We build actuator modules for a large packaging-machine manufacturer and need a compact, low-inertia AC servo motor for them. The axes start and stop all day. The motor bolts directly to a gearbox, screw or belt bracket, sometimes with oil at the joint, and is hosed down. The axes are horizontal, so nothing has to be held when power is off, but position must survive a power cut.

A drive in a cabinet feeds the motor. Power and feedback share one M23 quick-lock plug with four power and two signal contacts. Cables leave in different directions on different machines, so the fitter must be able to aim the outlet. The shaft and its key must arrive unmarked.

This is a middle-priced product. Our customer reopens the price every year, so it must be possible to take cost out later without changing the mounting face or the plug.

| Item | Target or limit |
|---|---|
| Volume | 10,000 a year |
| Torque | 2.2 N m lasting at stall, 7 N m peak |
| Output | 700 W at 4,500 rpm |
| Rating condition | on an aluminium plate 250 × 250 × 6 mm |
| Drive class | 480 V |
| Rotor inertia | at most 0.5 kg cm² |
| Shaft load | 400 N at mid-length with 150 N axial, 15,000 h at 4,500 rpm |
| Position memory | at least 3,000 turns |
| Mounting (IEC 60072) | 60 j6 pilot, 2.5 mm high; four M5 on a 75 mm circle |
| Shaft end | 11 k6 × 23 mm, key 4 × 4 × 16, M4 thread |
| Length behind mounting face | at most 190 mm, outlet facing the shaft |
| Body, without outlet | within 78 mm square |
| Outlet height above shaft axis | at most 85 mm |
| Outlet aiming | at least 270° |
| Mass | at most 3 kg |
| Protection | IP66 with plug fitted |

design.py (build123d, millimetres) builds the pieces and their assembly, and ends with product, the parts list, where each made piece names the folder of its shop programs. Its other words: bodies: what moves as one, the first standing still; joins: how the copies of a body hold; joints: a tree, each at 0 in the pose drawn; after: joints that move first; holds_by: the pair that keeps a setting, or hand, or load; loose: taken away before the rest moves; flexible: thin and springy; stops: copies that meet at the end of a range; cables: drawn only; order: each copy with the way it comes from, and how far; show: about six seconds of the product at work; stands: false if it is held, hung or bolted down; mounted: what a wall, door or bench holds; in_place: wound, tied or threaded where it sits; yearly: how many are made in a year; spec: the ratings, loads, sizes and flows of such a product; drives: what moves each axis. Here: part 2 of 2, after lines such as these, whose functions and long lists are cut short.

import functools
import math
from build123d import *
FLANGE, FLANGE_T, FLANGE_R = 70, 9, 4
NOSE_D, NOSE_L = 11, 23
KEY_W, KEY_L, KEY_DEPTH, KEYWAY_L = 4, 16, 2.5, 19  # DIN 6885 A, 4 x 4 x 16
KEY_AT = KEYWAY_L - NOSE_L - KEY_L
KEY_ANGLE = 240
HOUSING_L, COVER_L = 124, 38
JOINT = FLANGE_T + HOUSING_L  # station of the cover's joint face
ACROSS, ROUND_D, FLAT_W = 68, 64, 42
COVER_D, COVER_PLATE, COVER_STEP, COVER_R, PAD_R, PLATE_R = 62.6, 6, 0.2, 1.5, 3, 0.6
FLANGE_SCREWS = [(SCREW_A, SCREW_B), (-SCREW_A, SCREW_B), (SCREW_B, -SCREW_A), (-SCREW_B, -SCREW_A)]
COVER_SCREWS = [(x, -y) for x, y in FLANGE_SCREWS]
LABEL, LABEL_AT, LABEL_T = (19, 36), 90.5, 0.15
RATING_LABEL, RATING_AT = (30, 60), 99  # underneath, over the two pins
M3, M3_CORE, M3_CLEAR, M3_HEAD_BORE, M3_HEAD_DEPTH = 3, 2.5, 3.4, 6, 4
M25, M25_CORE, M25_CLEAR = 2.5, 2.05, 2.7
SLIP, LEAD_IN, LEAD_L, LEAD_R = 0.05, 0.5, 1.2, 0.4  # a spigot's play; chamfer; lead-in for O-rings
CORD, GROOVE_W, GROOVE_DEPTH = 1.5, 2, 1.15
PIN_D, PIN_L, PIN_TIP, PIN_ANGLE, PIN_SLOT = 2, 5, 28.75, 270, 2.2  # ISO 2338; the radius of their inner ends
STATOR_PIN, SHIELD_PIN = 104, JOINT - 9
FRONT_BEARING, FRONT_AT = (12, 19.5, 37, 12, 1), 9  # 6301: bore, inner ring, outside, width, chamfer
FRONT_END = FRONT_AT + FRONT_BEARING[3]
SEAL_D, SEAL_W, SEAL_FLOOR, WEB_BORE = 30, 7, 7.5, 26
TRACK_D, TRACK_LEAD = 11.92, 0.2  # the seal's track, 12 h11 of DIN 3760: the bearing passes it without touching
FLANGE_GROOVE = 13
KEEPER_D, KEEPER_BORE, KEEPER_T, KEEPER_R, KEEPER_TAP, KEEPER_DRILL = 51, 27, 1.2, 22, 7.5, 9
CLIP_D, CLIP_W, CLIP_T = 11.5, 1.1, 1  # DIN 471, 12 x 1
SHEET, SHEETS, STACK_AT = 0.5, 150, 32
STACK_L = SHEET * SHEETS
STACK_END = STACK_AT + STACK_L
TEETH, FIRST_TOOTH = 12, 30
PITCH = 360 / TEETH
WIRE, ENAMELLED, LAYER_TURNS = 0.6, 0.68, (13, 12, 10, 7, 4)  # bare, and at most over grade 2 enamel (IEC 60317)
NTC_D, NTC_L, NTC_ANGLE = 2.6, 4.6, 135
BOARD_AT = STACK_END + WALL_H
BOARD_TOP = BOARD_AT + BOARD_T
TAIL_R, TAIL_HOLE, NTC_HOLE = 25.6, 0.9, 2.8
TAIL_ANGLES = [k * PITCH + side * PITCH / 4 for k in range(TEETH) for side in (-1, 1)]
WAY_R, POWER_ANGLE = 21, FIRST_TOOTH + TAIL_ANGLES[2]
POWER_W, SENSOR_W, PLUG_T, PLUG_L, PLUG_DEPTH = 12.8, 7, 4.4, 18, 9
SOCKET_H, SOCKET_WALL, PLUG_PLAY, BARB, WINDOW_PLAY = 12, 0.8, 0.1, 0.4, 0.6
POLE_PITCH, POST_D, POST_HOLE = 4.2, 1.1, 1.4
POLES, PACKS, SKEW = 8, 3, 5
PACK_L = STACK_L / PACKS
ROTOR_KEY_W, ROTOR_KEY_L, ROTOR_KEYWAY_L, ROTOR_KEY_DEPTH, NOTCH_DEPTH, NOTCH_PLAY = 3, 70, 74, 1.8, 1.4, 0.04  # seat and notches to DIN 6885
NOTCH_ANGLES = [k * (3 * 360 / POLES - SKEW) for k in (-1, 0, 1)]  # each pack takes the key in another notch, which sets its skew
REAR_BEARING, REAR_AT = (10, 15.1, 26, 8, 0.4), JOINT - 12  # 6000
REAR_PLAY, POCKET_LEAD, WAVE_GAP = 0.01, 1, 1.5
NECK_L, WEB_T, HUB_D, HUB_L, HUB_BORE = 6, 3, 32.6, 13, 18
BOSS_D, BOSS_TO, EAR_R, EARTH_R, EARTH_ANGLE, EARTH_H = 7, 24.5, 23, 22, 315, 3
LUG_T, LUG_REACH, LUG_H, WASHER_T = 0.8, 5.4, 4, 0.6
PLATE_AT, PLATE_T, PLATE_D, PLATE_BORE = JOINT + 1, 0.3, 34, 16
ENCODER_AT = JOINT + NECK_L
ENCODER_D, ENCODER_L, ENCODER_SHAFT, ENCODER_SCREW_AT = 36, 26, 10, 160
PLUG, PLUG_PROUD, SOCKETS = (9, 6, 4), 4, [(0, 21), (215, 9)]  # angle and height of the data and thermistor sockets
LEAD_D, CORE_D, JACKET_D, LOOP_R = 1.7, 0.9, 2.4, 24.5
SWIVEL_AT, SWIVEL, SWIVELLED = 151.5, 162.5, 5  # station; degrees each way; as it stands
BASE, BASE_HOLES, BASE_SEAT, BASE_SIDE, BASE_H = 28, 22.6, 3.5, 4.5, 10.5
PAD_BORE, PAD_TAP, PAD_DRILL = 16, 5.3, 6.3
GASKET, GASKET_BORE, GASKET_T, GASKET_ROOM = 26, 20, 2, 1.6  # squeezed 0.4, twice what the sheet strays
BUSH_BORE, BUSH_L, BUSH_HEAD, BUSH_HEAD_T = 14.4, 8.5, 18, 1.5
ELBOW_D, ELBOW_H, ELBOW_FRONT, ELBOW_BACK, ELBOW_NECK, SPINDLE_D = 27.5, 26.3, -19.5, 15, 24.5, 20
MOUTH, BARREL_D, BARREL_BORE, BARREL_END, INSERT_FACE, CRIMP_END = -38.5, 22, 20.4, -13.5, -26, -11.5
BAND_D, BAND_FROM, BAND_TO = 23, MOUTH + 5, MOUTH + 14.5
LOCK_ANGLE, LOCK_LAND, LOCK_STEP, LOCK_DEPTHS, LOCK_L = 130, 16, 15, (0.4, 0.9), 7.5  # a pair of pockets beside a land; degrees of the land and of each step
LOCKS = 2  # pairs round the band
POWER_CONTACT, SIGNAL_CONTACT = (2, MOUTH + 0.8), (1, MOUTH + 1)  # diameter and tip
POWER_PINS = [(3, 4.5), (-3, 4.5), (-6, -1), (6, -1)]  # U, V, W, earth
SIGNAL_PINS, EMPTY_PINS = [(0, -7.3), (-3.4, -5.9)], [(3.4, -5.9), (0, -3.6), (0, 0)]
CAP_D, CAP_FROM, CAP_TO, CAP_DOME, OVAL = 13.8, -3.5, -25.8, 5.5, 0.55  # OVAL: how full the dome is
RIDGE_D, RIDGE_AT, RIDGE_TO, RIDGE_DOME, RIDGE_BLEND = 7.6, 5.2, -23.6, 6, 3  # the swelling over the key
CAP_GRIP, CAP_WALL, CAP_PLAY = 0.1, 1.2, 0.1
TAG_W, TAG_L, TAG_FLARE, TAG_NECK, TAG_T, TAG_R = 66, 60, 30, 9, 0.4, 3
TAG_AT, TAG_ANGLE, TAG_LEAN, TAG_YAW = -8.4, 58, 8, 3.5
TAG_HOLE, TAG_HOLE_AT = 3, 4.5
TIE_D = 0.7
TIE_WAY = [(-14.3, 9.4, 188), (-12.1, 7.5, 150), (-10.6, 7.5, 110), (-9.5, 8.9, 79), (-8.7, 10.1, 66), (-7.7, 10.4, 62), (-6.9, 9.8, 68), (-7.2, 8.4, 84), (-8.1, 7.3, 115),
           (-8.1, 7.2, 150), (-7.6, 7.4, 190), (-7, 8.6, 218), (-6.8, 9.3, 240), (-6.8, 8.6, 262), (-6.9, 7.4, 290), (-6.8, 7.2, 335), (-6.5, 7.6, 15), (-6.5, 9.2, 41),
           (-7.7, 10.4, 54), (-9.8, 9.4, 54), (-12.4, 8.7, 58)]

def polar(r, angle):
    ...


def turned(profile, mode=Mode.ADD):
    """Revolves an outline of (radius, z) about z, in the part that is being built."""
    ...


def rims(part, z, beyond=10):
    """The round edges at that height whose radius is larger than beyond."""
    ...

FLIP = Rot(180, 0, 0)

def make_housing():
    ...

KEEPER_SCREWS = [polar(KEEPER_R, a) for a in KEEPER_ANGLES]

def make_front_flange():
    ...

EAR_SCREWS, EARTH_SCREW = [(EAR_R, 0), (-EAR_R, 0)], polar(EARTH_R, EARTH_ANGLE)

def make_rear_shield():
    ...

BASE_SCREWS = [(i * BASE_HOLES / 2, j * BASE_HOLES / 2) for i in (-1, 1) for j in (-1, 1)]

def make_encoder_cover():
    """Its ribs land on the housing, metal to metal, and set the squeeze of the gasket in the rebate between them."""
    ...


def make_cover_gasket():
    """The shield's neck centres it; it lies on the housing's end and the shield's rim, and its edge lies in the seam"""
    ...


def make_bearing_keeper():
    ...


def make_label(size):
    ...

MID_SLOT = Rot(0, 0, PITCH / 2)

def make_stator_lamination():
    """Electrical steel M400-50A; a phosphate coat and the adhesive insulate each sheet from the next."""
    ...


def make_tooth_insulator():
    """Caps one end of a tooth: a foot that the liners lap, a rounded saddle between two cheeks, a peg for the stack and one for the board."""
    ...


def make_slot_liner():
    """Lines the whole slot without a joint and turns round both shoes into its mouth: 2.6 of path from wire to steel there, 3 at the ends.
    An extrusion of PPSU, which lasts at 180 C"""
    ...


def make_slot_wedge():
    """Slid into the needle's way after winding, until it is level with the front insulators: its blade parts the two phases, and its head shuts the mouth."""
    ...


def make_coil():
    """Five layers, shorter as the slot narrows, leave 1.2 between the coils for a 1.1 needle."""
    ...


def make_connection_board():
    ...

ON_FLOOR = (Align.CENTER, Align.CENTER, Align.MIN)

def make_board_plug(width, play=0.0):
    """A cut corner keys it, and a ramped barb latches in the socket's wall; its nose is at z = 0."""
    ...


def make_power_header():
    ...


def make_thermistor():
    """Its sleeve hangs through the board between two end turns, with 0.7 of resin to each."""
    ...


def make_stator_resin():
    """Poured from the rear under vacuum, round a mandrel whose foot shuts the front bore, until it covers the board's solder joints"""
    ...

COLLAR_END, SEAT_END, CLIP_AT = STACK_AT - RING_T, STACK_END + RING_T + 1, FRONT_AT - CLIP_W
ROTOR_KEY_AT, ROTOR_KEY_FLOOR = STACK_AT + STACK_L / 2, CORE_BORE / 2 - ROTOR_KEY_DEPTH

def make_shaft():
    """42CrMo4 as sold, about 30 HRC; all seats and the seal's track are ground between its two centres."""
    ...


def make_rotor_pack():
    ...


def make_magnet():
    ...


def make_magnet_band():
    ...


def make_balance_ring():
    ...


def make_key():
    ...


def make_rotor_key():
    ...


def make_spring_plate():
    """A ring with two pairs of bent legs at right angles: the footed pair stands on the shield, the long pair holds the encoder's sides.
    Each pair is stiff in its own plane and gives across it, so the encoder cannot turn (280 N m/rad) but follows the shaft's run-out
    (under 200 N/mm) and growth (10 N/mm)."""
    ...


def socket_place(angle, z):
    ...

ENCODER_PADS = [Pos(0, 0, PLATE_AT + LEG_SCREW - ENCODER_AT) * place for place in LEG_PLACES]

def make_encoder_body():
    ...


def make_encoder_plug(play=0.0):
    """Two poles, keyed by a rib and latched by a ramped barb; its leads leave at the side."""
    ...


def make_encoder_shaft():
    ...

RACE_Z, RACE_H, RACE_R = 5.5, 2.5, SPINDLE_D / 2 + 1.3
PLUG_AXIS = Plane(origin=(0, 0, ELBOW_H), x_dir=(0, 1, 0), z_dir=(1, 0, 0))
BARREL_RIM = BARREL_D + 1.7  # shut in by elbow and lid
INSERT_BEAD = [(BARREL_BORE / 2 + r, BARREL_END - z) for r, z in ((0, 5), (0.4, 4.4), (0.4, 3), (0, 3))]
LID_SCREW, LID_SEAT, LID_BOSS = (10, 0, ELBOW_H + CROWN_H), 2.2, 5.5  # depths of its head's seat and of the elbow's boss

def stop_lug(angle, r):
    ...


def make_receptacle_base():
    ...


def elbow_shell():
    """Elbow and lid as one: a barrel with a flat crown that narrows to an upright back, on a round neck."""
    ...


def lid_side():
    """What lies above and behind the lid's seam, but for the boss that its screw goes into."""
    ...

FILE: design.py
def make_receptacle_elbow():
    with BuildPart() as elbow:
        add(elbow_shell())
        add(lid_side(), mode=Mode.SUBTRACT)
        turned([(PAD_BORE / 2, 3.03), (SPINDLE_D / 2, 3.03), (SPINDLE_D / 2, BASE_H), (PAD_BORE / 2, BASE_H)])
        add(stop_lug(180, (0, RACE_R)))
    return elbow.part


def make_receptacle_lid():
    with BuildPart() as lid:
        add(elbow_shell())
        add(lid_side(), mode=Mode.INTERSECT)
    return lid.part


def lock_pocket(side):
    """Two flat steps beside the land that a plug's quick-lock ring grips; side is the way round from that land."""
    with BuildPart() as pocket:
        with BuildSketch(Plane.XY.offset((BAND_FROM + BAND_TO) / 2)):
            for k, depth in enumerate(LOCK_DEPTHS):
                edges = [side * (LOCK_LAND / 2 + n * LOCK_STEP) for n in (k, k + 1)]
                Polygon(*[polar(BAND_D / 2 - depth, a) for a in edges][::-side], *[polar(BAND_D, a) for a in edges][::side], align=None)
        extrude(amount=LOCK_L / 2, both=True)
    return pocket.part


def make_receptacle_barrel():
    """M23 quick-lock: a plain nose, a band with two pairs of stepped pockets, a ring and the collar."""
    pockets = [lock_pocket(side) for side in (-1, 1)]
    with BuildPart() as barrel:
        r, bore, collar = BARREL_D / 2, BARREL_BORE / 2, ELBOW_D / 2 - 0.2
        turned([(bore, MOUTH), (r - 0.3, MOUTH), (r, MOUTH + 0.4), (r, BAND_FROM), (BAND_D / 2, BAND_FROM + 0.5), (BAND_D / 2, BAND_TO),
                (r + 0.9, MOUTH + 15), (r + 0.9, MOUTH + 15.8), (r + 0.3, MOUTH + 16), (r + 0.3, ELBOW_FRONT - 1.8), (collar - 0.6, ELBOW_FRONT - 1.8),
                (collar, ELBOW_FRONT - 1.2), (collar, ELBOW_FRONT), (r + 0.25, ELBOW_FRONT), (r + 0.25, BARREL_END - 1.2),
                (BARREL_RIM / 2, BARREL_END - 1.2), (BARREL_RIM / 2, BARREL_END), (bore, BARREL_END), *reversed(INSERT_BEAD)])
        for pocket in pockets:
            with PolarLocations(0, LOCKS, LOCK_ANGLE):
                add(pocket, mode=Mode.SUBTRACT)
    return barrel.part


def make_receptacle_insert():
    with BuildPart() as insert:
        r = BARREL_BORE / 2
        turned([(0, INSERT_FACE), (r - 0.8, INSERT_FACE), (r - 0.8, MOUTH + 0.2), (r, MOUTH + 0.2), *INSERT_BEAD, (r, BARREL_END), (0, BARREL_END)])
        with Locations((0, r - 1, (MOUTH + INSERT_FACE) / 2 + 0.5)):  # coding key
            Box(1.6, 1.4, INSERT_FACE - MOUTH - 1)
        for contact, places in ((POWER_CONTACT, POWER_PINS), (SIGNAL_CONTACT, SIGNAL_PINS + EMPTY_PINS)):
            with Locations(places):
                add(make_contact(*contact), mode=Mode.SUBTRACT)
    return insert.part


def make_contact(d, tip):
    """A pin with a barb that holds it in the insert, and a crimp barrel behind."""
    barb = INSERT_FACE + 4
    with BuildPart() as pin:
        turned([(0, tip), (d / 2, tip), (d / 2, barb), (d / 2 + 0.4, barb + 0.6), (d / 2 + 0.4, barb + 2), (d / 2, barb + 2), (d / 2, BARREL_END),
                (d / 2 + 0.4, BARREL_END), (d / 2 + 0.4, CRIMP_END), (0, CRIMP_END)])
        fillet(pin.edges().filter_by(GeomType.CIRCLE).sort_by(Axis.Z)[0], 0.45 * d)
    return pin.part


def make_connector_gasket():
    with BuildPart() as gasket:
        with BuildSketch():
            Circle(GASKET / 2)
            Circle(GASKET_BORE / 2, mode=Mode.SUBTRACT)
        extrude(amount=GASKET_T)
    return gasket.part


def make_lead_grommet():
    """Lines the pad's hole, with a rounded mouth that stands out below it; the receptacle's base traps its head."""
    bore, waist = BUSH_BORE / 2, PAD_BORE / 2 - 0.05
    with BuildPart() as bush:
        turned([(bore, BUSH_HEAD_T), (BUSH_HEAD / 2, BUSH_HEAD_T), (BUSH_HEAD / 2, 0), (waist, 0), (waist, -BUSH_L), (bore, -BUSH_L)])
        fillet([e for z in (BUSH_HEAD_T, -BUSH_L) for e in rims(bush, z, 0) if e.radius < bore + 0.01], 0.6)
    return bush.part


def make_earth_lug():
    with BuildPart() as lug:
        with BuildSketch():
            Circle(3)
            Rectangle(3, LUG_REACH, align=(Align.CENTER, Align.MIN))
            Circle(3.2 / 2, mode=Mode.SUBTRACT)
        extrude(amount=LUG_T)
        with Locations((0, LUG_REACH, 0)):
            Cylinder(1.5, LUG_H, align=ON_FLOOR)
    return lug.part


# ---------------------------------------------------------------- standard parts

def make_cap_screw(d, length):
    """ISO 4762"""
    head = {2.5: 4.5, 3: 5.5}[d] / 2
    with BuildPart() as screw:
        turned([(0, -length), (d / 2 - 0.35, -length), (d / 2, 0.35 - length), (d / 2, 0), (head, 0), (head, d - 0.3), (head - 0.25, d), (0, d)])
        with BuildSketch(Plane.XY.offset(d)):
            RegularPolygon((d - 0.5) / 2, 6, major_radius=False)
        extrude(amount=-0.55 * d, mode=Mode.SUBTRACT)
    return screw.part


def make_button_screw(d, length):
    """ISO 7380"""
    head, high = {2.5: (4.7, 1.3), 3: (5.7, 1.65)}[d]
    with BuildPart() as screw:
        turned([(0, -length), (d / 2 - 0.35, -length), (d / 2, 0.35 - length), (d / 2, 0), (head / 2, 0), (head / 2, 0.25), (0.44 * head, 0.5 * high), (0.24 * head, high), (0, high)])
        with BuildSketch(Plane.XY.offset(high)):
            RegularPolygon((d - 1) / 2, 6, major_radius=False)
        extrude(amount=-0.6 * high, mode=Mode.SUBTRACT)
    return screw.part


def raceway(r, width):
    """Where the balls run in the inner ring."""
    return [(r, width / 2 - 1.7), (r - 0.7, width / 2 - 0.7), (r - 0.7, width / 2 + 0.7), (r, width / 2 + 1.7)]


def make_inner_ring(bearing):
    bore, ring, _, width, edge = bearing
    with BuildPart() as inner:
        turned([(bore / 2 + edge, 0), (ring / 2, 0), *raceway(ring / 2, width), (ring / 2, width), (bore / 2 + edge, width), (bore / 2, width - edge), (bore / 2, edge)])
    return inner.part


def make_outer_ring(bearing):
    """With the balls and the two seals, which lie back from the faces."""
    _, ring, outside, width, edge = bearing
    a, b, c = ring / 2 + 0.03, 0.41 * outside, outside / 2
    with BuildPart() as outer:
        turned([(a, 0.3), (b, 0.3), (b, 0), (c - edge, 0), (c, edge), (c, width - edge), (c - edge, width), (b, width), (b, width - 0.3), (a, width - 0.3),
                *reversed(raceway(a, width))])
    return outer.part


def make_o_ring(bore):
    with BuildPart() as ring:
        Torus((bore + CORD) / 2, CORD / 2)
    return ring.part


def make_shaft_seal():
    """DIN 3760 AS, 12 x 30 x 7, its back at z = 0: the sprung lip faces out against gearbox oil and water, and a second lip keeps a charge of grease behind it."""
    lip, r = TRACK_D / 2 - 0.1, SEAL_D / 2 + 0.02
    with BuildPart() as seal:
        turned([(lip + 1, 0), (r - 0.4, 0), (r, 0.4), (r, SEAL_W - 0.6), (r - 0.4, SEAL_W), (r - 1.6, SEAL_W), (r - 1.6, 1.6), (lip + 2.2, 1.6),
                (lip + 2.4, 5.8), (lip + 0.9, 5.8), (lip, 4.8), (lip + 1, 2.4), (lip + 1, 1.2), (lip + 0.05, 0.6), (lip + 0.05, 0.3)])
    return seal.part


def make_clocking_pin():
    """ISO 2338, m6 in a reamed hole"""
    with BuildPart() as pin:
        Cylinder(PIN_D / 2, PIN_L, align=ON_FLOOR)
        chamfer(pin.edges().filter_by(GeomType.CIRCLE), 0.2)
    return pin.part


def make_earth_washer():
    """DIN 6908, captive on its screw: a cone 0.85 high, drawn pressed flat."""
    with BuildPart() as washer:
        turned([(3.1 / 2, 0), (7 / 2, 0), (7 / 2, WASHER_T), (3.1 / 2, WASHER_T)])
    return washer.part


def make_circlip():
    """DIN 471, 12 x 1"""
    with BuildPart() as clip:
        with BuildSketch():
            with Locations((-0.4, 0)):
                Circle(CLIP_D / 2 + 1.7)
            with Locations((CLIP_D / 2 + 1.2, 0)):
                RectangleRounded(3.4, 7, 1.2)
            Circle(CLIP_D / 2, mode=Mode.SUBTRACT)
            with Locations((CLIP_D / 2 + 1.5, 0)):
                Rectangle(6, 1, mode=Mode.SUBTRACT)
                with GridLocations(0, 4, 1, 2):
                    Circle(0.7, mode=Mode.SUBTRACT)
        extrude(amount=CLIP_T)
    return clip.part


def make_wave_washer():
    """Three waves in 0.3 strip, 2.3 high when free, drawn a tenth into each of its seats."""
    strip, press = 0.3, 0.1
    rise = (WAVE_GAP + 2 * press - strip) / 2
    sides = [Edge.make_spline([Vector(*polar(r, a), rise * (1 + math.cos(math.radians(3 * a))) - press) for a in range(0, 360, 15)], periodic=True) for r in (9.8, 12.8)]
    with BuildPart() as washer:
        add(Solid.extrude(Face.make_surface_from_curves(*sides), (0, 0, strip)))
    return washer.part


# ---------------------------------------------------------------- shipping items

def domed(d, length, dome):
    """A round that hangs from z = 0 and ends in an oval dome of that depth."""
    with BuildPart() as thimble:
        with BuildSketch(Plane.XZ):
            with BuildLine():
                Polyline((0, -length), (0, 0), (d / 2, 0), (d / 2, dome - length))
                Bezier((d / 2, dome - length), (d / 2, (1 - OVAL) * dome - length), (OVAL * d / 2, -length), (0, -length))
            make_face()
        revolve(axis=Axis.Z)
    return thimble.part


def cap_room():
    """Grips the shaft's nose, clears the key, and follows the dome beyond the tip"""
    tip = CAP_FROM + NOSE_L - LEAD_IN
    nose = domed(NOSE_D - 2 * CAP_GRIP, CAP_FROM - CAP_TO - CAP_WALL, CAP_FROM - CAP_TO - CAP_WALL - tip)
    with BuildPart() as room:
        add(nose)
        with BuildSketch(Plane.YZ):
            SlotOverall(2 * (CAP_FROM - KEY_AT + 3 * CAP_PLAY), KEY_W + 2 * CAP_PLAY, rotation=90)
        extrude(amount=NOSE_D / 2 - KEY_DEPTH + KEY_W + CAP_PLAY)
        split(bisect_by=Plane.XY, keep=Keep.BOTTOM)
    return room.part


def cap_skin():
    sleeve, ridge = domed(CAP_D, CAP_FROM - CAP_TO, CAP_DOME), domed(RIDGE_D, CAP_FROM - RIDGE_TO, RIDGE_DOME)
    with BuildPart() as skin:
        add(sleeve, rotation=(0, 0, 180))
        with Locations((RIDGE_AT, 0)):
            add(ridge, rotation=(0, 0, 180))
        fillet([e for e in skin.edges(Select.NEW) if e.center().Z < -1], RIDGE_BLEND)
    return skin.part


def make_shaft_protector():
    """A soft domed cap that swells over the key; its mouth is at z = 0."""
    skin, room = cap_skin(), cap_room()
    with BuildPart() as cap:
        add(skin)
        add(room, mode=Mode.SUBTRACT)
    return cap.part


def make_shipping_tag():
    """Narrows to a foot that stands on the cap at its origin, where the wire through its eye draws it down."""
    side = [(TAG_NECK / 2, 0), (TAG_NECK / 2, TAG_HOLE_AT / 2), (TAG_W / 2, TAG_FLARE), (TAG_W / 2, TAG_L)]
    with BuildPart() as tag:
        with BuildSketch() as outline:
            Polygon(*side, *[(-x, y) for x, y in reversed(side)], align=None)
            fillet([v for v in outline.vertices() if v.Y > TAG_HOLE_AT], TAG_R)
            fillet([v for v in outline.vertices() if v.Y < TAG_HOLE_AT], 1)
            with Locations((0, TAG_HOLE_AT)):
                Circle(TAG_HOLE / 2, mode=Mode.SUBTRACT)
        extrude(amount=TAG_T)
    return tag.part


def make_tag_tie():
    with BuildPart() as tie:
        with BuildLine() as way:
            Spline([(*polar(r, angle), station) for station, r, angle in TIE_WAY])
        with BuildSketch(Plane(way.line @ 0, z_dir=way.line % 0)):
            Circle(TIE_D / 2)
        sweep()
    return tie.part


# ---------------------------------------------------------------- assembly

AXIS = Plane(origin=(0, 0, FLANGE / 2), x_dir=(0, 1, 0), z_dir=(1, 0, 0)).location
TOP = Pos(SWIVEL_AT, 0, (FLANGE + ACROSS) / 2)
ELBOW = TOP * Rot(0, 0, SWIVELLED)
MOUTH_AXIS = ELBOW * PLUG_AXIS.location
TOOTH_ANGLES = [FIRST_TOOTH + k * PITCH for k in range(TEETH)]
PACK_ANGLES = [KEY_ANGLE - notch for notch in NOTCH_ANGLES]
MAGNET_ANGLES = [angle + k * 360 / POLES for angle in PACK_ANGLES for k in range(POLES)]
EARTH_AT, PLUG_AT = JOINT + EARTH_H, BOARD_TOP + SOCKET_H - PLUG_DEPTH


def at(station, angle=0, x=0, y=0):
    return AXIS * Rot(0, 0, angle) * Pos(x, y, station)


if __name__ == "__main__":
    lamination, pack, magnet = make_stator_lamination(), make_rotor_pack(), make_magnet()
    insulator, liner, wedge, coil, balance_ring = make_tooth_insulator(), make_slot_liner(), make_slot_wedge(), make_coil(), make_balance_ring()
    body_screw, short_screw, keeper_screw = make_cap_screw(M3, 12), make_cap_screw(M3, 8), make_button_screw(M25, 8)
    plate_screw, ear_screw, pin = make_button_screw(2.5, 5), make_cap_screw(M3, 6), make_clocking_pin()
    plug, power_pin, signal_pin = make_encoder_plug(), make_contact(*POWER_CONTACT), make_contact(*SIGNAL_CONTACT)
    middle = STACK_AT + STACK_L / 2
    assembly = Compound(children=[
        at(FLANGE_T) * make_housing(),  # Housing-1
        at(0) * make_front_flange(),  # Front flange-1
        at(JOINT) * make_rear_shield(),  # Rear shield-1
        at(JOINT) * make_encoder_cover(),  # Encoder cover-1
        *[at(M3_HEAD_DEPTH, 0, x, y) * FLIP * body_screw for x, y in FLANGE_SCREWS],  # Body screw
        *[at(JOINT + COVER_PLATE, 0, x, y) * body_screw for x, y in COVER_SCREWS],  # Body screw
        *[at(station, PIN_ANGLE, PIN_TIP) * Rot(0, 90, 0) * pin for station in (STATOR_PIN, SHIELD_PIN)],  # Clocking pin
        at(FLANGE_GROOVE) * make_o_ring(55),  # Flange O-ring-1
        at(JOINT) * make_cover_gasket(),  # Cover gasket-1
        at(SEAL_FLOOR) * FLIP * make_shaft_seal(),  # Shaft seal-1
        at(FRONT_AT) * make_outer_ring(FRONT_BEARING),  # Front bearing outer ring-1
        at(FRONT_AT) * make_inner_ring(FRONT_BEARING),  # Front bearing inner ring-1
        at(FRONT_END) * make_bearing_keeper(),  # Bearing keeper-1
        *[at(FRONT_END + KEEPER_T, 0, x, y) * keeper_screw for x, y in KEEPER_SCREWS],  # Keeper screw
        at(REAR_AT) * make_outer_ring(REAR_BEARING),  # Rear bearing outer ring-1
        at(REAR_AT) * make_inner_ring(REAR_BEARING),  # Rear bearing inner ring-1
        at(REAR_AT + REAR_BEARING[3]) * make_wave_washer(),  # Wave washer-1
        *[at(STACK_AT + k * SHEET, FIRST_TOOTH) * lamination for k in range(SHEETS)],  # Stator lamination
        *[at(middle, a) * liner for a in TOOTH_ANGLES],  # Slot liner
        *[at(middle, a) * MID_SLOT * wedge for a in TOOTH_ANGLES],  # Slot wedge
        *[at(STACK_AT, a) * FLIP * insulator for a in TOOTH_ANGLES],  # Tooth insulator
        *[at(STACK_END, a) * insulator for a in TOOTH_ANGLES],  # Tooth insulator
        *[at(middle, a) * coil for a in TOOTH_ANGLES],  # Coil
        at(BOARD_TOP, NTC_ANGLE, WAY_R) * make_thermistor(),  # Thermistor-1
        at(BOARD_TOP, POWER_ANGLE, WAY_R) * make_power_header(),  # Power header-1
        at(PLUG_AT, NTC_ANGLE, WAY_R) * make_board_plug(SENSOR_W),  # Sensor plug-1
        at(PLUG_AT, POWER_ANGLE, WAY_R) * make_board_plug(POWER_W),  # Power plug-1
        at(BOARD_AT, FIRST_TOOTH) * make_connection_board(),  # Connection board-1
        at(middle, FIRST_TOOTH) * make_stator_resin(),  # Stator resin-1
        at(0, KEY_ANGLE) * make_shaft(),  # Shaft-1
        at(KEY_AT, KEY_ANGLE, NOSE_D / 2 - KEY_DEPTH) * make_key(),  # Key-1
        at(ROTOR_KEY_AT - ROTOR_KEY_L / 2, KEY_ANGLE, ROTOR_KEY_FLOOR) * make_rotor_key(),  # Rotor key-1
        at(FRONT_AT - CLIP_T, KEY_ANGLE + 180) * make_circlip(),  # Circlip-1
        *[at(z) * balance_ring for z in (COLLAR_END, STACK_END)],  # Balance ring
        *[at(STACK_AT + k * PACK_L, a) * pack for k, a in enumerate(PACK_ANGLES)],  # Rotor pack
        *[at(STACK_AT + (k // POLES + 0.5) * PACK_L, a) * magnet for k, a in enumerate(MAGNET_ANGLES)],  # Magnet
        at(STACK_AT) * make_magnet_band(),  # Magnet band-1
        at(PLATE_AT) * make_spring_plate(),  # Spring plate-1
        at(ENCODER_AT) * make_encoder_body(),  # Encoder body-1
        at(ENCODER_AT) * make_encoder_shaft(),  # Encoder shaft-1
        at(ENCODER_SCREW_AT) * make_cap_screw(M3, 40),  # Encoder screw-1
        *[at(ENCODER_AT) * pad * Pos(0, 0, PLATE_T) * plate_screw for pad in ENCODER_PADS],  # Plate screw
        *[at(JOINT + NECK_L + PLATE_T, 0, x, y) * ear_screw for x, y in EAR_SCREWS],  # Shield screw
        *[at(ENCODER_AT) * socket_place(*s) * plug for s in SOCKETS],  # Encoder plug
        at(EARTH_AT, EARTH_ANGLE, EARTH_R) * make_earth_lug(),  # Earth lug-1
        at(EARTH_AT + LUG_T, EARTH_ANGLE, EARTH_R) * make_earth_washer(),  # Earth washer-1
        at(EARTH_AT + LUG_T + WASHER_T, EARTH_ANGLE, EARTH_R) * ear_screw,  # Shield screw-3
        TOP * make_lead_grommet(),  # Lead grommet-1
        TOP * make_connector_gasket(),  # Connector gasket-1
        TOP * make_receptacle_base(),  # Receptacle base-1
        *[TOP * Pos(x, y, BASE_SEAT) * short_screw for x, y in BASE_SCREWS],  # Receptacle screw
        ELBOW * make_receptacle_elbow(),  # Receptacle elbow-1
        ELBOW * make_receptacle_lid(),  # Receptacle lid-1
        ELBOW * Pos(*LID_SCREW) * Pos(0, 0, -LID_SEAT) * make_button_screw(2.5, 8),  # Receptacle lid screw-1
        MOUTH_AXIS * make_receptacle_barrel(),  # Receptacle barrel-1
        MOUTH_AXIS * make_receptacle_insert(),  # Receptacle insert-1
        *[MOUTH_AXIS * Pos(x, y) * power_pin for x, y in POWER_PINS],  # Power contact
        *[MOUTH_AXIS * Pos(x, y) * signal_pin for x, y in SIGNAL_PINS],  # Signal contact
        Pos(LABEL_AT, 0, (FLANGE + ACROSS) / 2) * make_label(LABEL),  # Hot-surface label-1
        Pos(RATING_AT, 0, (FLANGE - ACROSS) / 2) * FLIP * make_label(RATING_LABEL),  # Rating label-1
        at(CAP_FROM, KEY_ANGLE) * make_shaft_protector(),  # Shaft protector-1
        at(TAG_AT, TAG_ANGLE - 90, 0, CAP_D / 2 - CAP_GRIP) * Rot(TAG_LEAN, TAG_YAW, 0) * make_shipping_tag(),  # Shipping tag-1
        at(0) * make_tag_tie(),  # Tag tie-1
    ])


def copies(name, first, last):
    return [f"{name}-{k}" for k in range(first, last + 1)]


def spot(station, r=0, angle=0):
    return [round(v, 3) for v in at(station, angle, r).position]


def on(place, x, y, z):
    return [round(v, 3) for v in (place * Pos(x, y, z)).position]


def round_way(angle):
    """The way that the leads run round the encoder, toward smaller angles."""
    return [0, *(round(v, 3) for v in polar(1, angle - 90))]


def loop(station, start, y):
    """A service loop, from an angle round under the encoder and up through the pad's bush at y."""
    angles = [a for a in range(0, -226, -45) if a < start - 20]
    rise = [["frame", on(TOP, station - SWIVEL_AT, y - 6, -10.3), [0, 0.95, 0.3]]]
    return [*[["frame", spot(station, LOOP_R, a), round_way(a)] for a in (start, *angles)], *rise]


def lead_up(below, above, pin):
    """The rest of a lead: up through bush and neck, where it is free to twist, and forward into its crimp."""
    return [["frame", on(TOP, *below, -3), UP], ["elbow", on(ELBOW, *above, 13), UP], ["elbow", on(MOUTH_AXIS, *pin, CRIMP_END), [*polar(-1, SWIVELLED), 0]]]


def power_lead(start, angle, x, above, pin):
    return [["frame", start, BACK], *loop(SWIVEL_AT + x, angle, 2), *lead_up((x, 2), above, pin)]


def data_lead(shift):
    """The encoder's cable as far as the elbow's neck; shift places a core in its jacket."""
    start = on(at(ENCODER_AT + shift) * socket_place(*SOCKETS[0]), PLUG[0] - 1.6, -PLUG[1] / 2, 0)
    way = loop(ENCODER_AT + SOCKETS[0][1] + shift, -45, -3)[:-2]
    return [["frame", start, round_way(0)], *way, ["frame", on(TOP, 5.5 + shift, -8.5, -13), [-0.15, 0.9, 0.35]],
            ["frame", on(TOP, 4.5 + shift, -2, -4), UP], ["elbow", on(ELBOW, shift - 1, -3.5, 13), UP]]


def sensor_lead(side):
    angle, height = SOCKETS[1]
    end = on(at(ENCODER_AT + side) * socket_place(angle, height), PLUG[0] - 1.6, -PLUG[1] / 2, 0)
    return [["frame", on(at(PLUG_AT, NTC_ANGLE, WAY_R), 0, -1.5 * side, PLUG_L), BACK],
            *[["frame", spot(ENCODER_AT + height + side, WAY_R, a), round_way(a + 180)] for a in (NTC_ANGLE + 30,)], ["frame", end, round_way(angle + 180)]]


def put(names, way, travel):
    return {"put": [names] if isinstance(names, str) else names, "from": way, "travel": travel}


BACK, FRONT, UP, DOWN = [1, 0, 0], [-1, 0, 0], [0, 0, 1], [0, 0, -1]
STATOR_SHEETS, ROTOR_PACKS = copies("Stator lamination", 1, SHEETS), copies("Rotor pack", 1, PACKS)
LINERS, WEDGES, COILS = (copies(name, 1, TEETH) for name in ("Slot liner", "Slot wedge", "Coil"))
INSULATORS, MAGNETS = copies("Tooth insulator", 1, 2 * TEETH), copies("Magnet", 1, PACKS * POLES)
SWIVELS = ["Receptacle elbow-1", "Receptacle lid-1", "Receptacle lid screw-1", "Receptacle barrel-1", "Receptacle insert-1",
           *copies("Power contact", 1, 4), *copies("Signal contact", 1, 2)]
LOCKED = {"Housing-1": copies("Body screw", 1, 8), "Front flange-1": copies("Keeper screw", 1, 3), "Rear shield-1": copies("Shield screw", 1, 3),
          "Encoder body-1": copies("Plate screw", 1, 2), "Shaft-1": ["Encoder screw-1"], "Encoder cover-1": copies("Receptacle screw", 1, 4)}
PHASE_STARTS = [on(at(PLUG_AT, POWER_ANGLE, WAY_R), 0, k * POLE_PITCH, PLUG_L) for k in (-1, 0, 1)]
LUG_END = on(at(EARTH_AT, EARTH_ANGLE, EARTH_R), 0, LUG_REACH, LUG_H)
PAINT = "#2b2f2f paint"
RECEPTACLE = "M23 rotatable angled receptacle, quick-lock, 630 V 30 A, 4 power and 2 signal pins"
BALL_BEARING = "deep-groove ball bearing 6301-2RS C3, 12 x 37 x 12"
ENCODER = "optical multi-turn absolute encoder, 36 mm, 18 + 12 bit, 7-12 V two-wire, taper shaft"
product = {
    "name": "Low-inertia AC servo motor, 70 mm flange, 2.2 N m",
    "yearly": 10000,
    "pieces": {
        "Housing": {"folder": "housing", "material": "aluminium 6063-T6", "finish": PAINT},
        "Front flange": {"folder": "front_flange", "material": "aluminium A356", "finish": PAINT},
        "Rear shield": {"folder": "rear_shield", "material": "aluminium A380", "finish": "aluminium"},
        "Encoder cover": {"folder": "encoder_cover", "material": "aluminium A380", "finish": PAINT},
        "Bearing keeper": {"folder": "bearing_keeper", "material": "stainless spring steel 301", "finish": "stainless steel"},
        "Stator lamination": {"folder": "stator_lamination", "material": "electrical steel M400-50A", "finish": "blackened steel"},
        "Slot liner": {"folder": "slot_liner", "material": "PPSU", "finish": "#e8d8a4 plastic", "flexible": True},
        "Slot wedge": {"folder": "slot_wedge", "material": "PPS-GF40", "finish": "#d9cf9f plastic"},
        "Tooth insulator": {"folder": "tooth_insulator", "material": "PPS-GF40", "finish": "#d9cf9f plastic"},
        "Connection board": {"folder": "connection_board", "material": "FR4", "finish": "green plastic"},
        "Shaft": {"folder": "shaft", "material": "alloy steel 42CrMo4", "finish": "steel"},

        "Rotor pack": {"folder": "rotor_pack", "material": "sintered steel", "finish": "steel"},
        "Balance ring": {"folder": "balance_ring", "material": "brass C360", "finish": "brass"},
        "Spring plate": {"folder": "spring_plate", "material": "stainless spring steel 301", "finish": "stainless steel"},
        "Connector gasket": {"folder": "connector_gasket", "material": "rubber NBR", "finish": "black rubber"},
        "Cover gasket": {"folder": "cover_gasket", "material": "rubber NBR", "finish": "black rubber"},
        "Shaft protector": {"folder": "shaft_protector", "material": "TPE", "finish": "#c9b21c plastic"},
        "Shipping tag": {"folder": "shipping_tag", "material": "PP", "finish": "#dcb450 plastic"},
        # Wire, resin and tape are bought by the reel or tin, and the maker winds or pours them in place
        "Coil": {"bought": "enamelled copper wire 0.6, grade 2, class 200, 8.3 m off the reel", "finish": "copper", "material": "copper", "grams": 21.2},
        "Stator resin": {"bought": "filled epoxy potting resin, class H, 1 W/m K", "finish": "#8a4a22 plastic", "material": "resin", "grams": 50},
        "Magnet": {"bought": "NdFeB N42SH loaf magnet 8.4 x 3 x 24.8, nickel-plated", "finish": "nickel", "material": "steel", "grams": 4.2},
        "Magnet band": {"bought": "glass banding tape 0.2, resin-bonded, class H", "finish": "#b9b27a plastic", "material": "glass", "grams": 2.6},
        "Thermistor": {"bought": "NTC thermistor probe 10k for windings, PPS sleeve 2.6 with two-pole socket, reinforced insulation, 6 kV impulse",
                       "finish": "blue plastic", "material": "PPS-GF40", "grams": 0.6},
        "Sensor plug": {"bought": "keyed latching two-pole crimp plug, 3 mm pitch, 600 V", "finish": "white plastic", "material": "PA6", "grams": 0.5},
        "Power header": {"bought": "keyed three-pole board header, 4.2 mm pitch, 600 V 20 A, sealed for potting", "finish": "black plastic", "material": "PPS-GF40", "grams": 1.2},
        "Power plug": {"bought": "keyed latching three-pole crimp plug, 4.2 mm pitch, 600 V 20 A", "finish": "white plastic", "material": "PA6", "grams": 1.4},
        # Both bearings are sealed and have C3 clearance (2RS C3)
        "Front bearing outer ring": {"bought": BALL_BEARING, "finish": "steel", "material": "bearing steel 100Cr6", "grams": 45},
        "Front bearing inner ring": {"bought": BALL_BEARING, "finish": "steel", "material": "bearing steel 100Cr6", "grams": 15},
        "Rear bearing outer ring": {"bought": "BEARING 6000"},
        "Rear bearing inner ring": {"bought": "BEARING 6000"},
        "Wave washer": {"bought": "wave spring washer 25.6 x 19.6 x 0.3, free height 2.3, 50 N", "finish": "blackened steel", "material": "spring steel", "grams": 0.5, "flexible": True},
        "Circlip": {"bought": "circlip DIN 471 12 x 1", "finish": "blackened steel", "material": "spring steel", "grams": 0.5, "flexible": True},
        "Key": {"bought": "parallel key DIN 6885 A 4 x 4 x 16", "finish": "steel", "material": "steel C45", "grams": 1.9},
        "Rotor key": {"bought": "key steel DIN 6880 3 x 3, cut 70 long", "finish": "steel", "material": "steel C45", "grams": 4.9},
        "Shaft seal": {"bought": "shaft seal DIN 3760 AS 12 x 30 x 7 NBR, greased", "finish": "black rubber", "material": "rubber NBR", "grams": 5},
        "Flange O-ring": {"bought": "ORING 55x1.5", "material": "rubber NBR"},
        "Clocking pin": {"bought": "ISO2338 2x5"},
        "Earth washer": {"bought": "conical spring washer DIN 6908 for M3, 7 x 0.6, captive", "finish": "zinc steel", "material": "spring steel", "grams": 0.15},
        "Body screw": {"bought": "ISO4762 M3x12", "finish": "blackened steel"},
        "Keeper screw": {"bought": "ISO7380 M2.5x8"},
        "Shield screw": {"bought": "ISO4762 M3x6"},
        "Plate screw": {"bought": "ISO7380 M2.5x5"},
        "Encoder screw": {"bought": "ISO4762 M3x40"},
        "Receptacle screw": {"bought": "ISO4762 M3x8", "finish": "blackened steel"},
        "Encoder body": {"bought": ENCODER, "finish": "aluminium", "material": "aluminium", "grams": 80,
                         "threads": [{"male": False, "d": 2.5, "pitch": 0.45, "from": on(pad, 0, 0, 0), "to": on(pad, 0, 0, -6)} for pad in ENCODER_PADS]},
        "Encoder shaft": {"bought": ENCODER, "finish": "stainless steel", "material": "stainless steel 304", "grams": 18},
        "Encoder plug": {"bought": "keyed latching two-pole crimp plug, 2 mm pitch, side entry", "finish": "white plastic", "material": "PA6", "grams": 0.2},
        "Lead grommet": {"bought": "nylon cable bush for a 16 hole, 14.4 bore", "finish": "black plastic", "material": "PA6", "grams": 0.3},
        "Earth lug": {"bought": "flag ring terminal M3, 0.75 mm2, toothed, tinned", "finish": "tin", "material": "copper", "grams": 0.5},
        "Receptacle base": {"bought": RECEPTACLE, "finish": PAINT, "material": "zinc", "grams": 20},
        "Receptacle elbow": {"bought": RECEPTACLE, "finish": PAINT, "material": "zinc", "grams": 42,
                             "threads": [{"male": False, "d": 2.5, "pitch": 0.45, "from": on(Pos(*LID_SCREW), 0, 0, -LID_BOSS), "to": on(Pos(*LID_SCREW), 0, 0, -LID_BOSS - 6)}]},
        "Receptacle lid": {"bought": RECEPTACLE, "finish": PAINT, "material": "zinc", "grams": 22},
        "Receptacle lid screw": {"bought": RECEPTACLE, "finish": "blackened steel", "material": "steel", "grams": 0.4,
                                 "threads": [{"male": True, "d": 2.5, "pitch": 0.45, "from": [0, 0, 0], "to": [0, 0, -8]}]},
        "Receptacle barrel": {"bought": RECEPTACLE, "finish": "nickel", "material": "brass", "grams": 18},
        "Receptacle insert": {"bought": RECEPTACLE, "finish": "#5a1820 plastic", "material": "PBT-GF30 V0", "grams": 6},
        "Power contact": {"bought": RECEPTACLE, "finish": "gold", "material": "brass", "grams": 0.7},
        "Signal contact": {"bought": RECEPTACLE, "finish": "gold", "material": "brass", "grams": 0.2},
        "Hot-surface label": {"bought": "self-adhesive polyester label 36 x 19", "finish": "white plastic", "material": "PET", "grams": 0.1},
        "Tag tie": {"bought": "plastic-coated tie wire 0.7, cut 77 long", "finish": "#cdb86a plastic", "material": "steel", "grams": 0.15, "flexible": True},
        "Rating label": {"bought": "self-adhesive polyester label 60 x 30", "finish": "white plastic", "material": "PET", "grams": 0.3},
    },
    "bodies": {
        "frame": ["Housing-1"],
        "rotor": ["Shaft-1", "Key-1", "Rotor key-1", "Circlip-1", "Balance ring-1", "Balance ring-2", *ROTOR_PACKS, *MAGNETS, "Magnet band-1",
                  "Front bearing inner ring-1", "Rear bearing inner ring-1", "Encoder shaft-1", "Encoder screw-1"],
        "elbow": SWIVELS,
        "protector": ["Shaft protector-1", "Shipping tag-1", "Tag tie-1"],
    },
    "joins": [
        *[[a, b, "glue"] for a, b in zip(STATOR_SHEETS, STATOR_SHEETS[1:])],  # dots of adhesive, laid on as the die stacks the sheets, and baked
        *[[sheet, "Housing-1", "press"] for sheet in STATOR_SHEETS],  # the bonded stack drops into the housing at 180 C and is shrunk fast
        *[[copy, "Shaft-1", "glue"] for copy in (*ROTOR_PACKS, "Balance ring-1", "Balance ring-2")],  # retaining compound for 200 C; the key carries the torque
        *[[coil, INSULATORS[k + end], "tie"] for k, coil in enumerate(COILS) for end in (0, TEETH)],
        *[[liner, coil, "glue"] for liner, coil in zip(LINERS, COILS)],  # by the potting resin
        *[[wedge, "Stator resin-1", "glue"] for wedge in WEDGES],
        *[[insulator, "Connection board-1", "glue"] for insulator in INSULATORS[TEETH:]],  # on their pegs
        ["Thermistor-1", "Connection board-1", "glue"],
        ["Power header-1", "Connection board-1", "solder"],
        ["Stator resin-1", "Housing-1", "glue"],
        *[[magnet, ROTOR_PACKS[k // POLES], "glue"] for k, magnet in enumerate(MAGNETS)],
        *[[magnet, "Magnet band-1", "glue"] for magnet in MAGNETS],
        *[[copy, "Shaft-1", "press"] for copy in ("Key-1", "Rotor key-1", "Front bearing inner ring-1", "Rear bearing inner ring-1")],
        *[[pin, "Housing-1", "press"] for pin in copies("Clocking pin", 1, 2)],  # with sealant
        *[[screw, nut, "glue"] for nut, screws in LOCKED.items() for screw in screws],  # medium thread-locker
        ["Circlip-1", "Shaft-1", "snap"],
        ["Rear shield-1", "Housing-1", "press"],
        ["Shaft seal-1", "Front flange-1", "press"],
        *[[plug, "Encoder body-1", "snap"] for plug in copies("Encoder plug", 1, 2)],
        ["Power plug-1", "Power header-1", "snap"],
        ["Sensor plug-1", "Thermistor-1", "snap"],
        ["Hot-surface label-1", "Housing-1", "glue"],
        ["Rating label-1", "Housing-1", "glue"],
        *[["Tag tie-1", copy, "tie"] for copy in ("Shaft protector-1", "Shipping tag-1")],
    ],
    "joints": [
        {"name": "shaft", "type": "hinge", "on": "frame", "moves": "rotor", "at": spot(0), "axis": BACK, "after": {"protector": 30}},
        {"name": "swivel", "type": "hinge", "on": "frame", "moves": "elbow", "at": on(TOP, 0, 0, BASE_H), "axis": UP,
         "range": [-SWIVEL - SWIVELLED, SWIVEL - SWIVELLED], "holds_by": ["Receptacle base-1", "Receptacle elbow-1"]},
        {"name": "protector", "type": "slide", "on": "frame", "moves": "protector", "at": spot(CAP_FROM), "axis": FRONT, "range": [0, 30], "loose": True},
    ],
    "stops": [{"joint": "swivel", "at": end - SWIVELLED, "between": ["Receptacle elbow-1", "Receptacle base-1"]} for end in (-SWIVEL, SWIVEL)],
    # 184 turns a phase give 0.49 N m an ampere of amplitude with the magnets hot and skewed: 2.2 N m at 4.5 A, and 7 N m at 19 A.
    # The rated torque is that at stall (88 W in the copper); the lasting torque falls to 1.5 N m, or 700 W, at the rated 4,500 rpm (about 95 W lost in all).
    "drives": [{"joint": "shaft", "by": ["Coil-1", "Magnet-9"], "rated": 2.2, "peak": 7, "speed": 27000, "brake": False}],
    # Rails, both from the drive in its cabinet, through the M23 receptacle:
    #   power, 3 x 480 V pulsed, 4.5 A continuous and 19 A peak: pins U, V, W, leads of 0.75 mm2, power plug, header, board, 3 x 4 coils, star point;
    #   feedback, 7 to 12 V, 0.15 A, with the data on it: the two signal pins, a screened pair in a 600 V jacket, the encoder's data socket.
    # The thermistor's pair, with reinforced insulation and a plug at each end, goes to the encoder's second socket. Earth: fourth thick pin, lug on the bare shield.
    # There is no brake or fan; overload trip and stop (safe torque off) are the drive's.
    # The receptacle's leads lie in a loose loop round the encoder, which pays out the 4 that the swivel takes and lets the cover stand off for plugging.
    "cables": [
        *[{"d": LEAD_D, "finish": colour, "through": power_lead(start, POWER_ANGLE - 35 + 11 * k, 2 * k - 2, above, POWER_PINS[k])}
          for k, (colour, start, above) in enumerate(zip(("brown plastic", "black plastic", "blue plastic"), PHASE_STARTS, ((-0.5, 2.5), (1, 0.5), (3, -1.5))))],
        {"d": LEAD_D, "finish": "green plastic", "through": power_lead(LUG_END, -52, -4, (-3, 3.5), POWER_PINS[3])},
        {"d": JACKET_D, "finish": "grey plastic", "through": data_lead(0)},
        *[{"d": CORE_D, "finish": colour, "through": [*data_lead(shift), lead_up((0, 0), (0, 0), pin)[-1]]}
          for colour, shift, pin in zip(("blue plastic", "white plastic"), (0.5, -0.5), SIGNAL_PINS)],
        *[{"d": CORE_D, "finish": "white plastic", "through": sensor_lead(side)} for side in (-1, 1)],
        *[{"d": WIRE, "finish": "copper", "through": [["frame", spot(BOARD_AT - 1.8, TAIL_R, FIRST_TOOTH + a), BACK],
                                                      ["frame", spot(BOARD_TOP, TAIL_R, FIRST_TOOTH + a), BACK]]} for a in TAIL_ANGLES],  # coil ends
    ],
    "order": [
        {"group": "stator", "steps": [
            {"put": STATOR_SHEETS[:1]}, *[put(sheet, BACK, 1) for sheet in STATOR_SHEETS[1:]],
            put(LINERS, BACK, 79), put(INSULATORS[:TEETH], FRONT, 6), put(INSULATORS[TEETH:], BACK, 6), {"put": COILS, "in_place": "wound"}, put(WEDGES, BACK, 94),
            {"group": "board", "steps": [{"put": ["Connection board-1"]}, put("Power header-1", BACK, 4), put("Thermistor-1", BACK, 6)]}, put("@board", BACK, 8)]},
        {"group": "rotor", "steps": [
            {"put": ["Shaft-1"]}, put("Balance ring-1", BACK, 108), put("Rotor key-1", [0, *polar(1, KEY_ANGLE)], 4),
            *[put(pack, BACK, math.ceil(JOINT - STACK_AT - k * PACK_L) + 1) for k, pack in enumerate(ROTOR_PACKS)],
            *[put(magnet, [0, *polar(1, angle)], 3) for magnet, angle in zip(MAGNETS, MAGNET_ANGLES)],
            {"put": ["Magnet band-1"], "in_place": "wound"}, put("Balance ring-2", BACK, 30),
            put(["Rear bearing inner ring-1", "Rear bearing outer ring-1"], BACK, 14),
            put("Bearing keeper-1", FRONT, 46), put(["Front bearing inner ring-1", "Front bearing outer ring-1"], FRONT, 45), put("Circlip-1", FRONT, 35),
            {"group": "flange", "steps": [{"put": ["Front flange-1"]}, put("Flange O-ring-1", BACK, 8)]},
            put("@flange", FRONT, 45), put(copies("Keeper screw", 1, 3), BACK, 12)]},
        {"group": "shield", "steps": [{"put": ["Rear shield-1"]}, put("Wave washer-1", FRONT, 12)]},
        {"group": "encoder", "steps": [
            {"put": ["Encoder body-1", "Encoder shaft-1"]}, put("Spring plate-1", FRONT, 22), put("Plate screw-1", UP, 8), put("Plate screw-2", DOWN, 8)]},
        # The receptacle comes wired, with its plugs and lug, which pass the bush one by one.
        {"group": "cover", "steps": [
            {"put": ["Encoder cover-1"]}, put("Lead grommet-1", UP, 6), put("Connector gasket-1", UP, 4), put(["Receptacle base-1", *SWIVELS], UP, 6),
            # The elbow is swivelled clear of each screw, which then goes straight down
            *[{"put": [f"Receptacle screw-{k + 1}"], "path": [[0, 0, 8.2], [0, math.copysign(12, y), 0]]} for k, (x, y) in enumerate(BASE_SCREWS)]]},
        {"put": ["Housing-1"]}, put("Clocking pin-1", DOWN, 7), put("@stator", BACK, 116), {"put": ["Stator resin-1"], "in_place": "poured"},
        # The shield lies pocket up, so that its wave washer stays in, and the housing is pressed down over it. A guide rod, sliding in the hub's 18 bore
        # and screwed to the shaft's rear centre, keeps the magnets off the teeth all the way down and leads the bearing into the pocket.
        put("Clocking pin-2", DOWN, 7), put("@shield", BACK, 16), put("@rotor", FRONT, 128), put(copies("Body screw", 1, 4), FRONT, 18),
        put("Cover gasket-1", BACK, 8), put("@encoder", BACK, 14), put("Encoder screw-1", BACK, 48), put(copies("Shield screw", 1, 2), BACK, 10),
        put("Sensor plug-1", BACK, 16), put("Encoder plug-2", [0, *polar(1, SOCKETS[1][0])], 8),
        # The cover is held beside the encoder while its leads are connected.
        put("Earth lug-1", BACK, 6), put("Earth washer-1", BACK, 6), put("Shield screw-3", BACK, 10),
        put("Power plug-1", BACK, 16), put("Encoder plug-1", [0, *polar(1, SOCKETS[0][0])], 8),
        put("@cover", BACK, 35), put(copies("Body screw", 5, 8), BACK, 15),
        put("Shaft seal-1", FRONT, 32), put("Key-1", [0, *polar(1, KEY_ANGLE)], 5),
        put("Hot-surface label-1", UP, 3), put("Rating label-1", DOWN, 3),
        {"group": "cap", "steps": [{"put": ["Shaft protector-1"]}, put("Shipping tag-1", [0, *polar(1, TAG_ANGLE)], 4), {"put": ["Tag tie-1"], "in_place": "tied"}]},
        put("@cap", FRONT, 24),
    ],
    "show": [{"move": {"protector": 30}, "seconds": 0.8}, {"move": {"swivel": -95}, "seconds": 0.7}, {"move": {"swivel": 85}, "seconds": 0.9},
             {"move": {"shaft": 90}, "seconds": 0.4}, {"move": {"shaft": 180}, "seconds": 0.4}, {"move": {"shaft": -180}, "seconds": 0.8},
             {"move": {"shaft": 1440}, "seconds": 2, "steady": True}, {"move": {"swivel": 0}, "seconds": 0.6}],
    "stands": False,
    "mounted": ["Front flange-1"],
    "spec": {
        "size": [JOINT + COVER_L - CAP_TO, None, None],
        "grams": 2500,
        "volts": 480, "watts": 700,  # the class of the drive, which pulses three phases and limits their current, and the output at the shaft
        "ip": 66,  # with a sealed plug on the receptacle
        "mates": [["Front flange-1", "PCD 75"], ["Shaft-1", "M4"]],
        "loads": [{"on": "Shaft-1", "newtons": 400, "way": DOWN, "at": spot(-NOSE_L / 2)}, {"joint": "shaft", "newton_metres": 7}],
    },
}
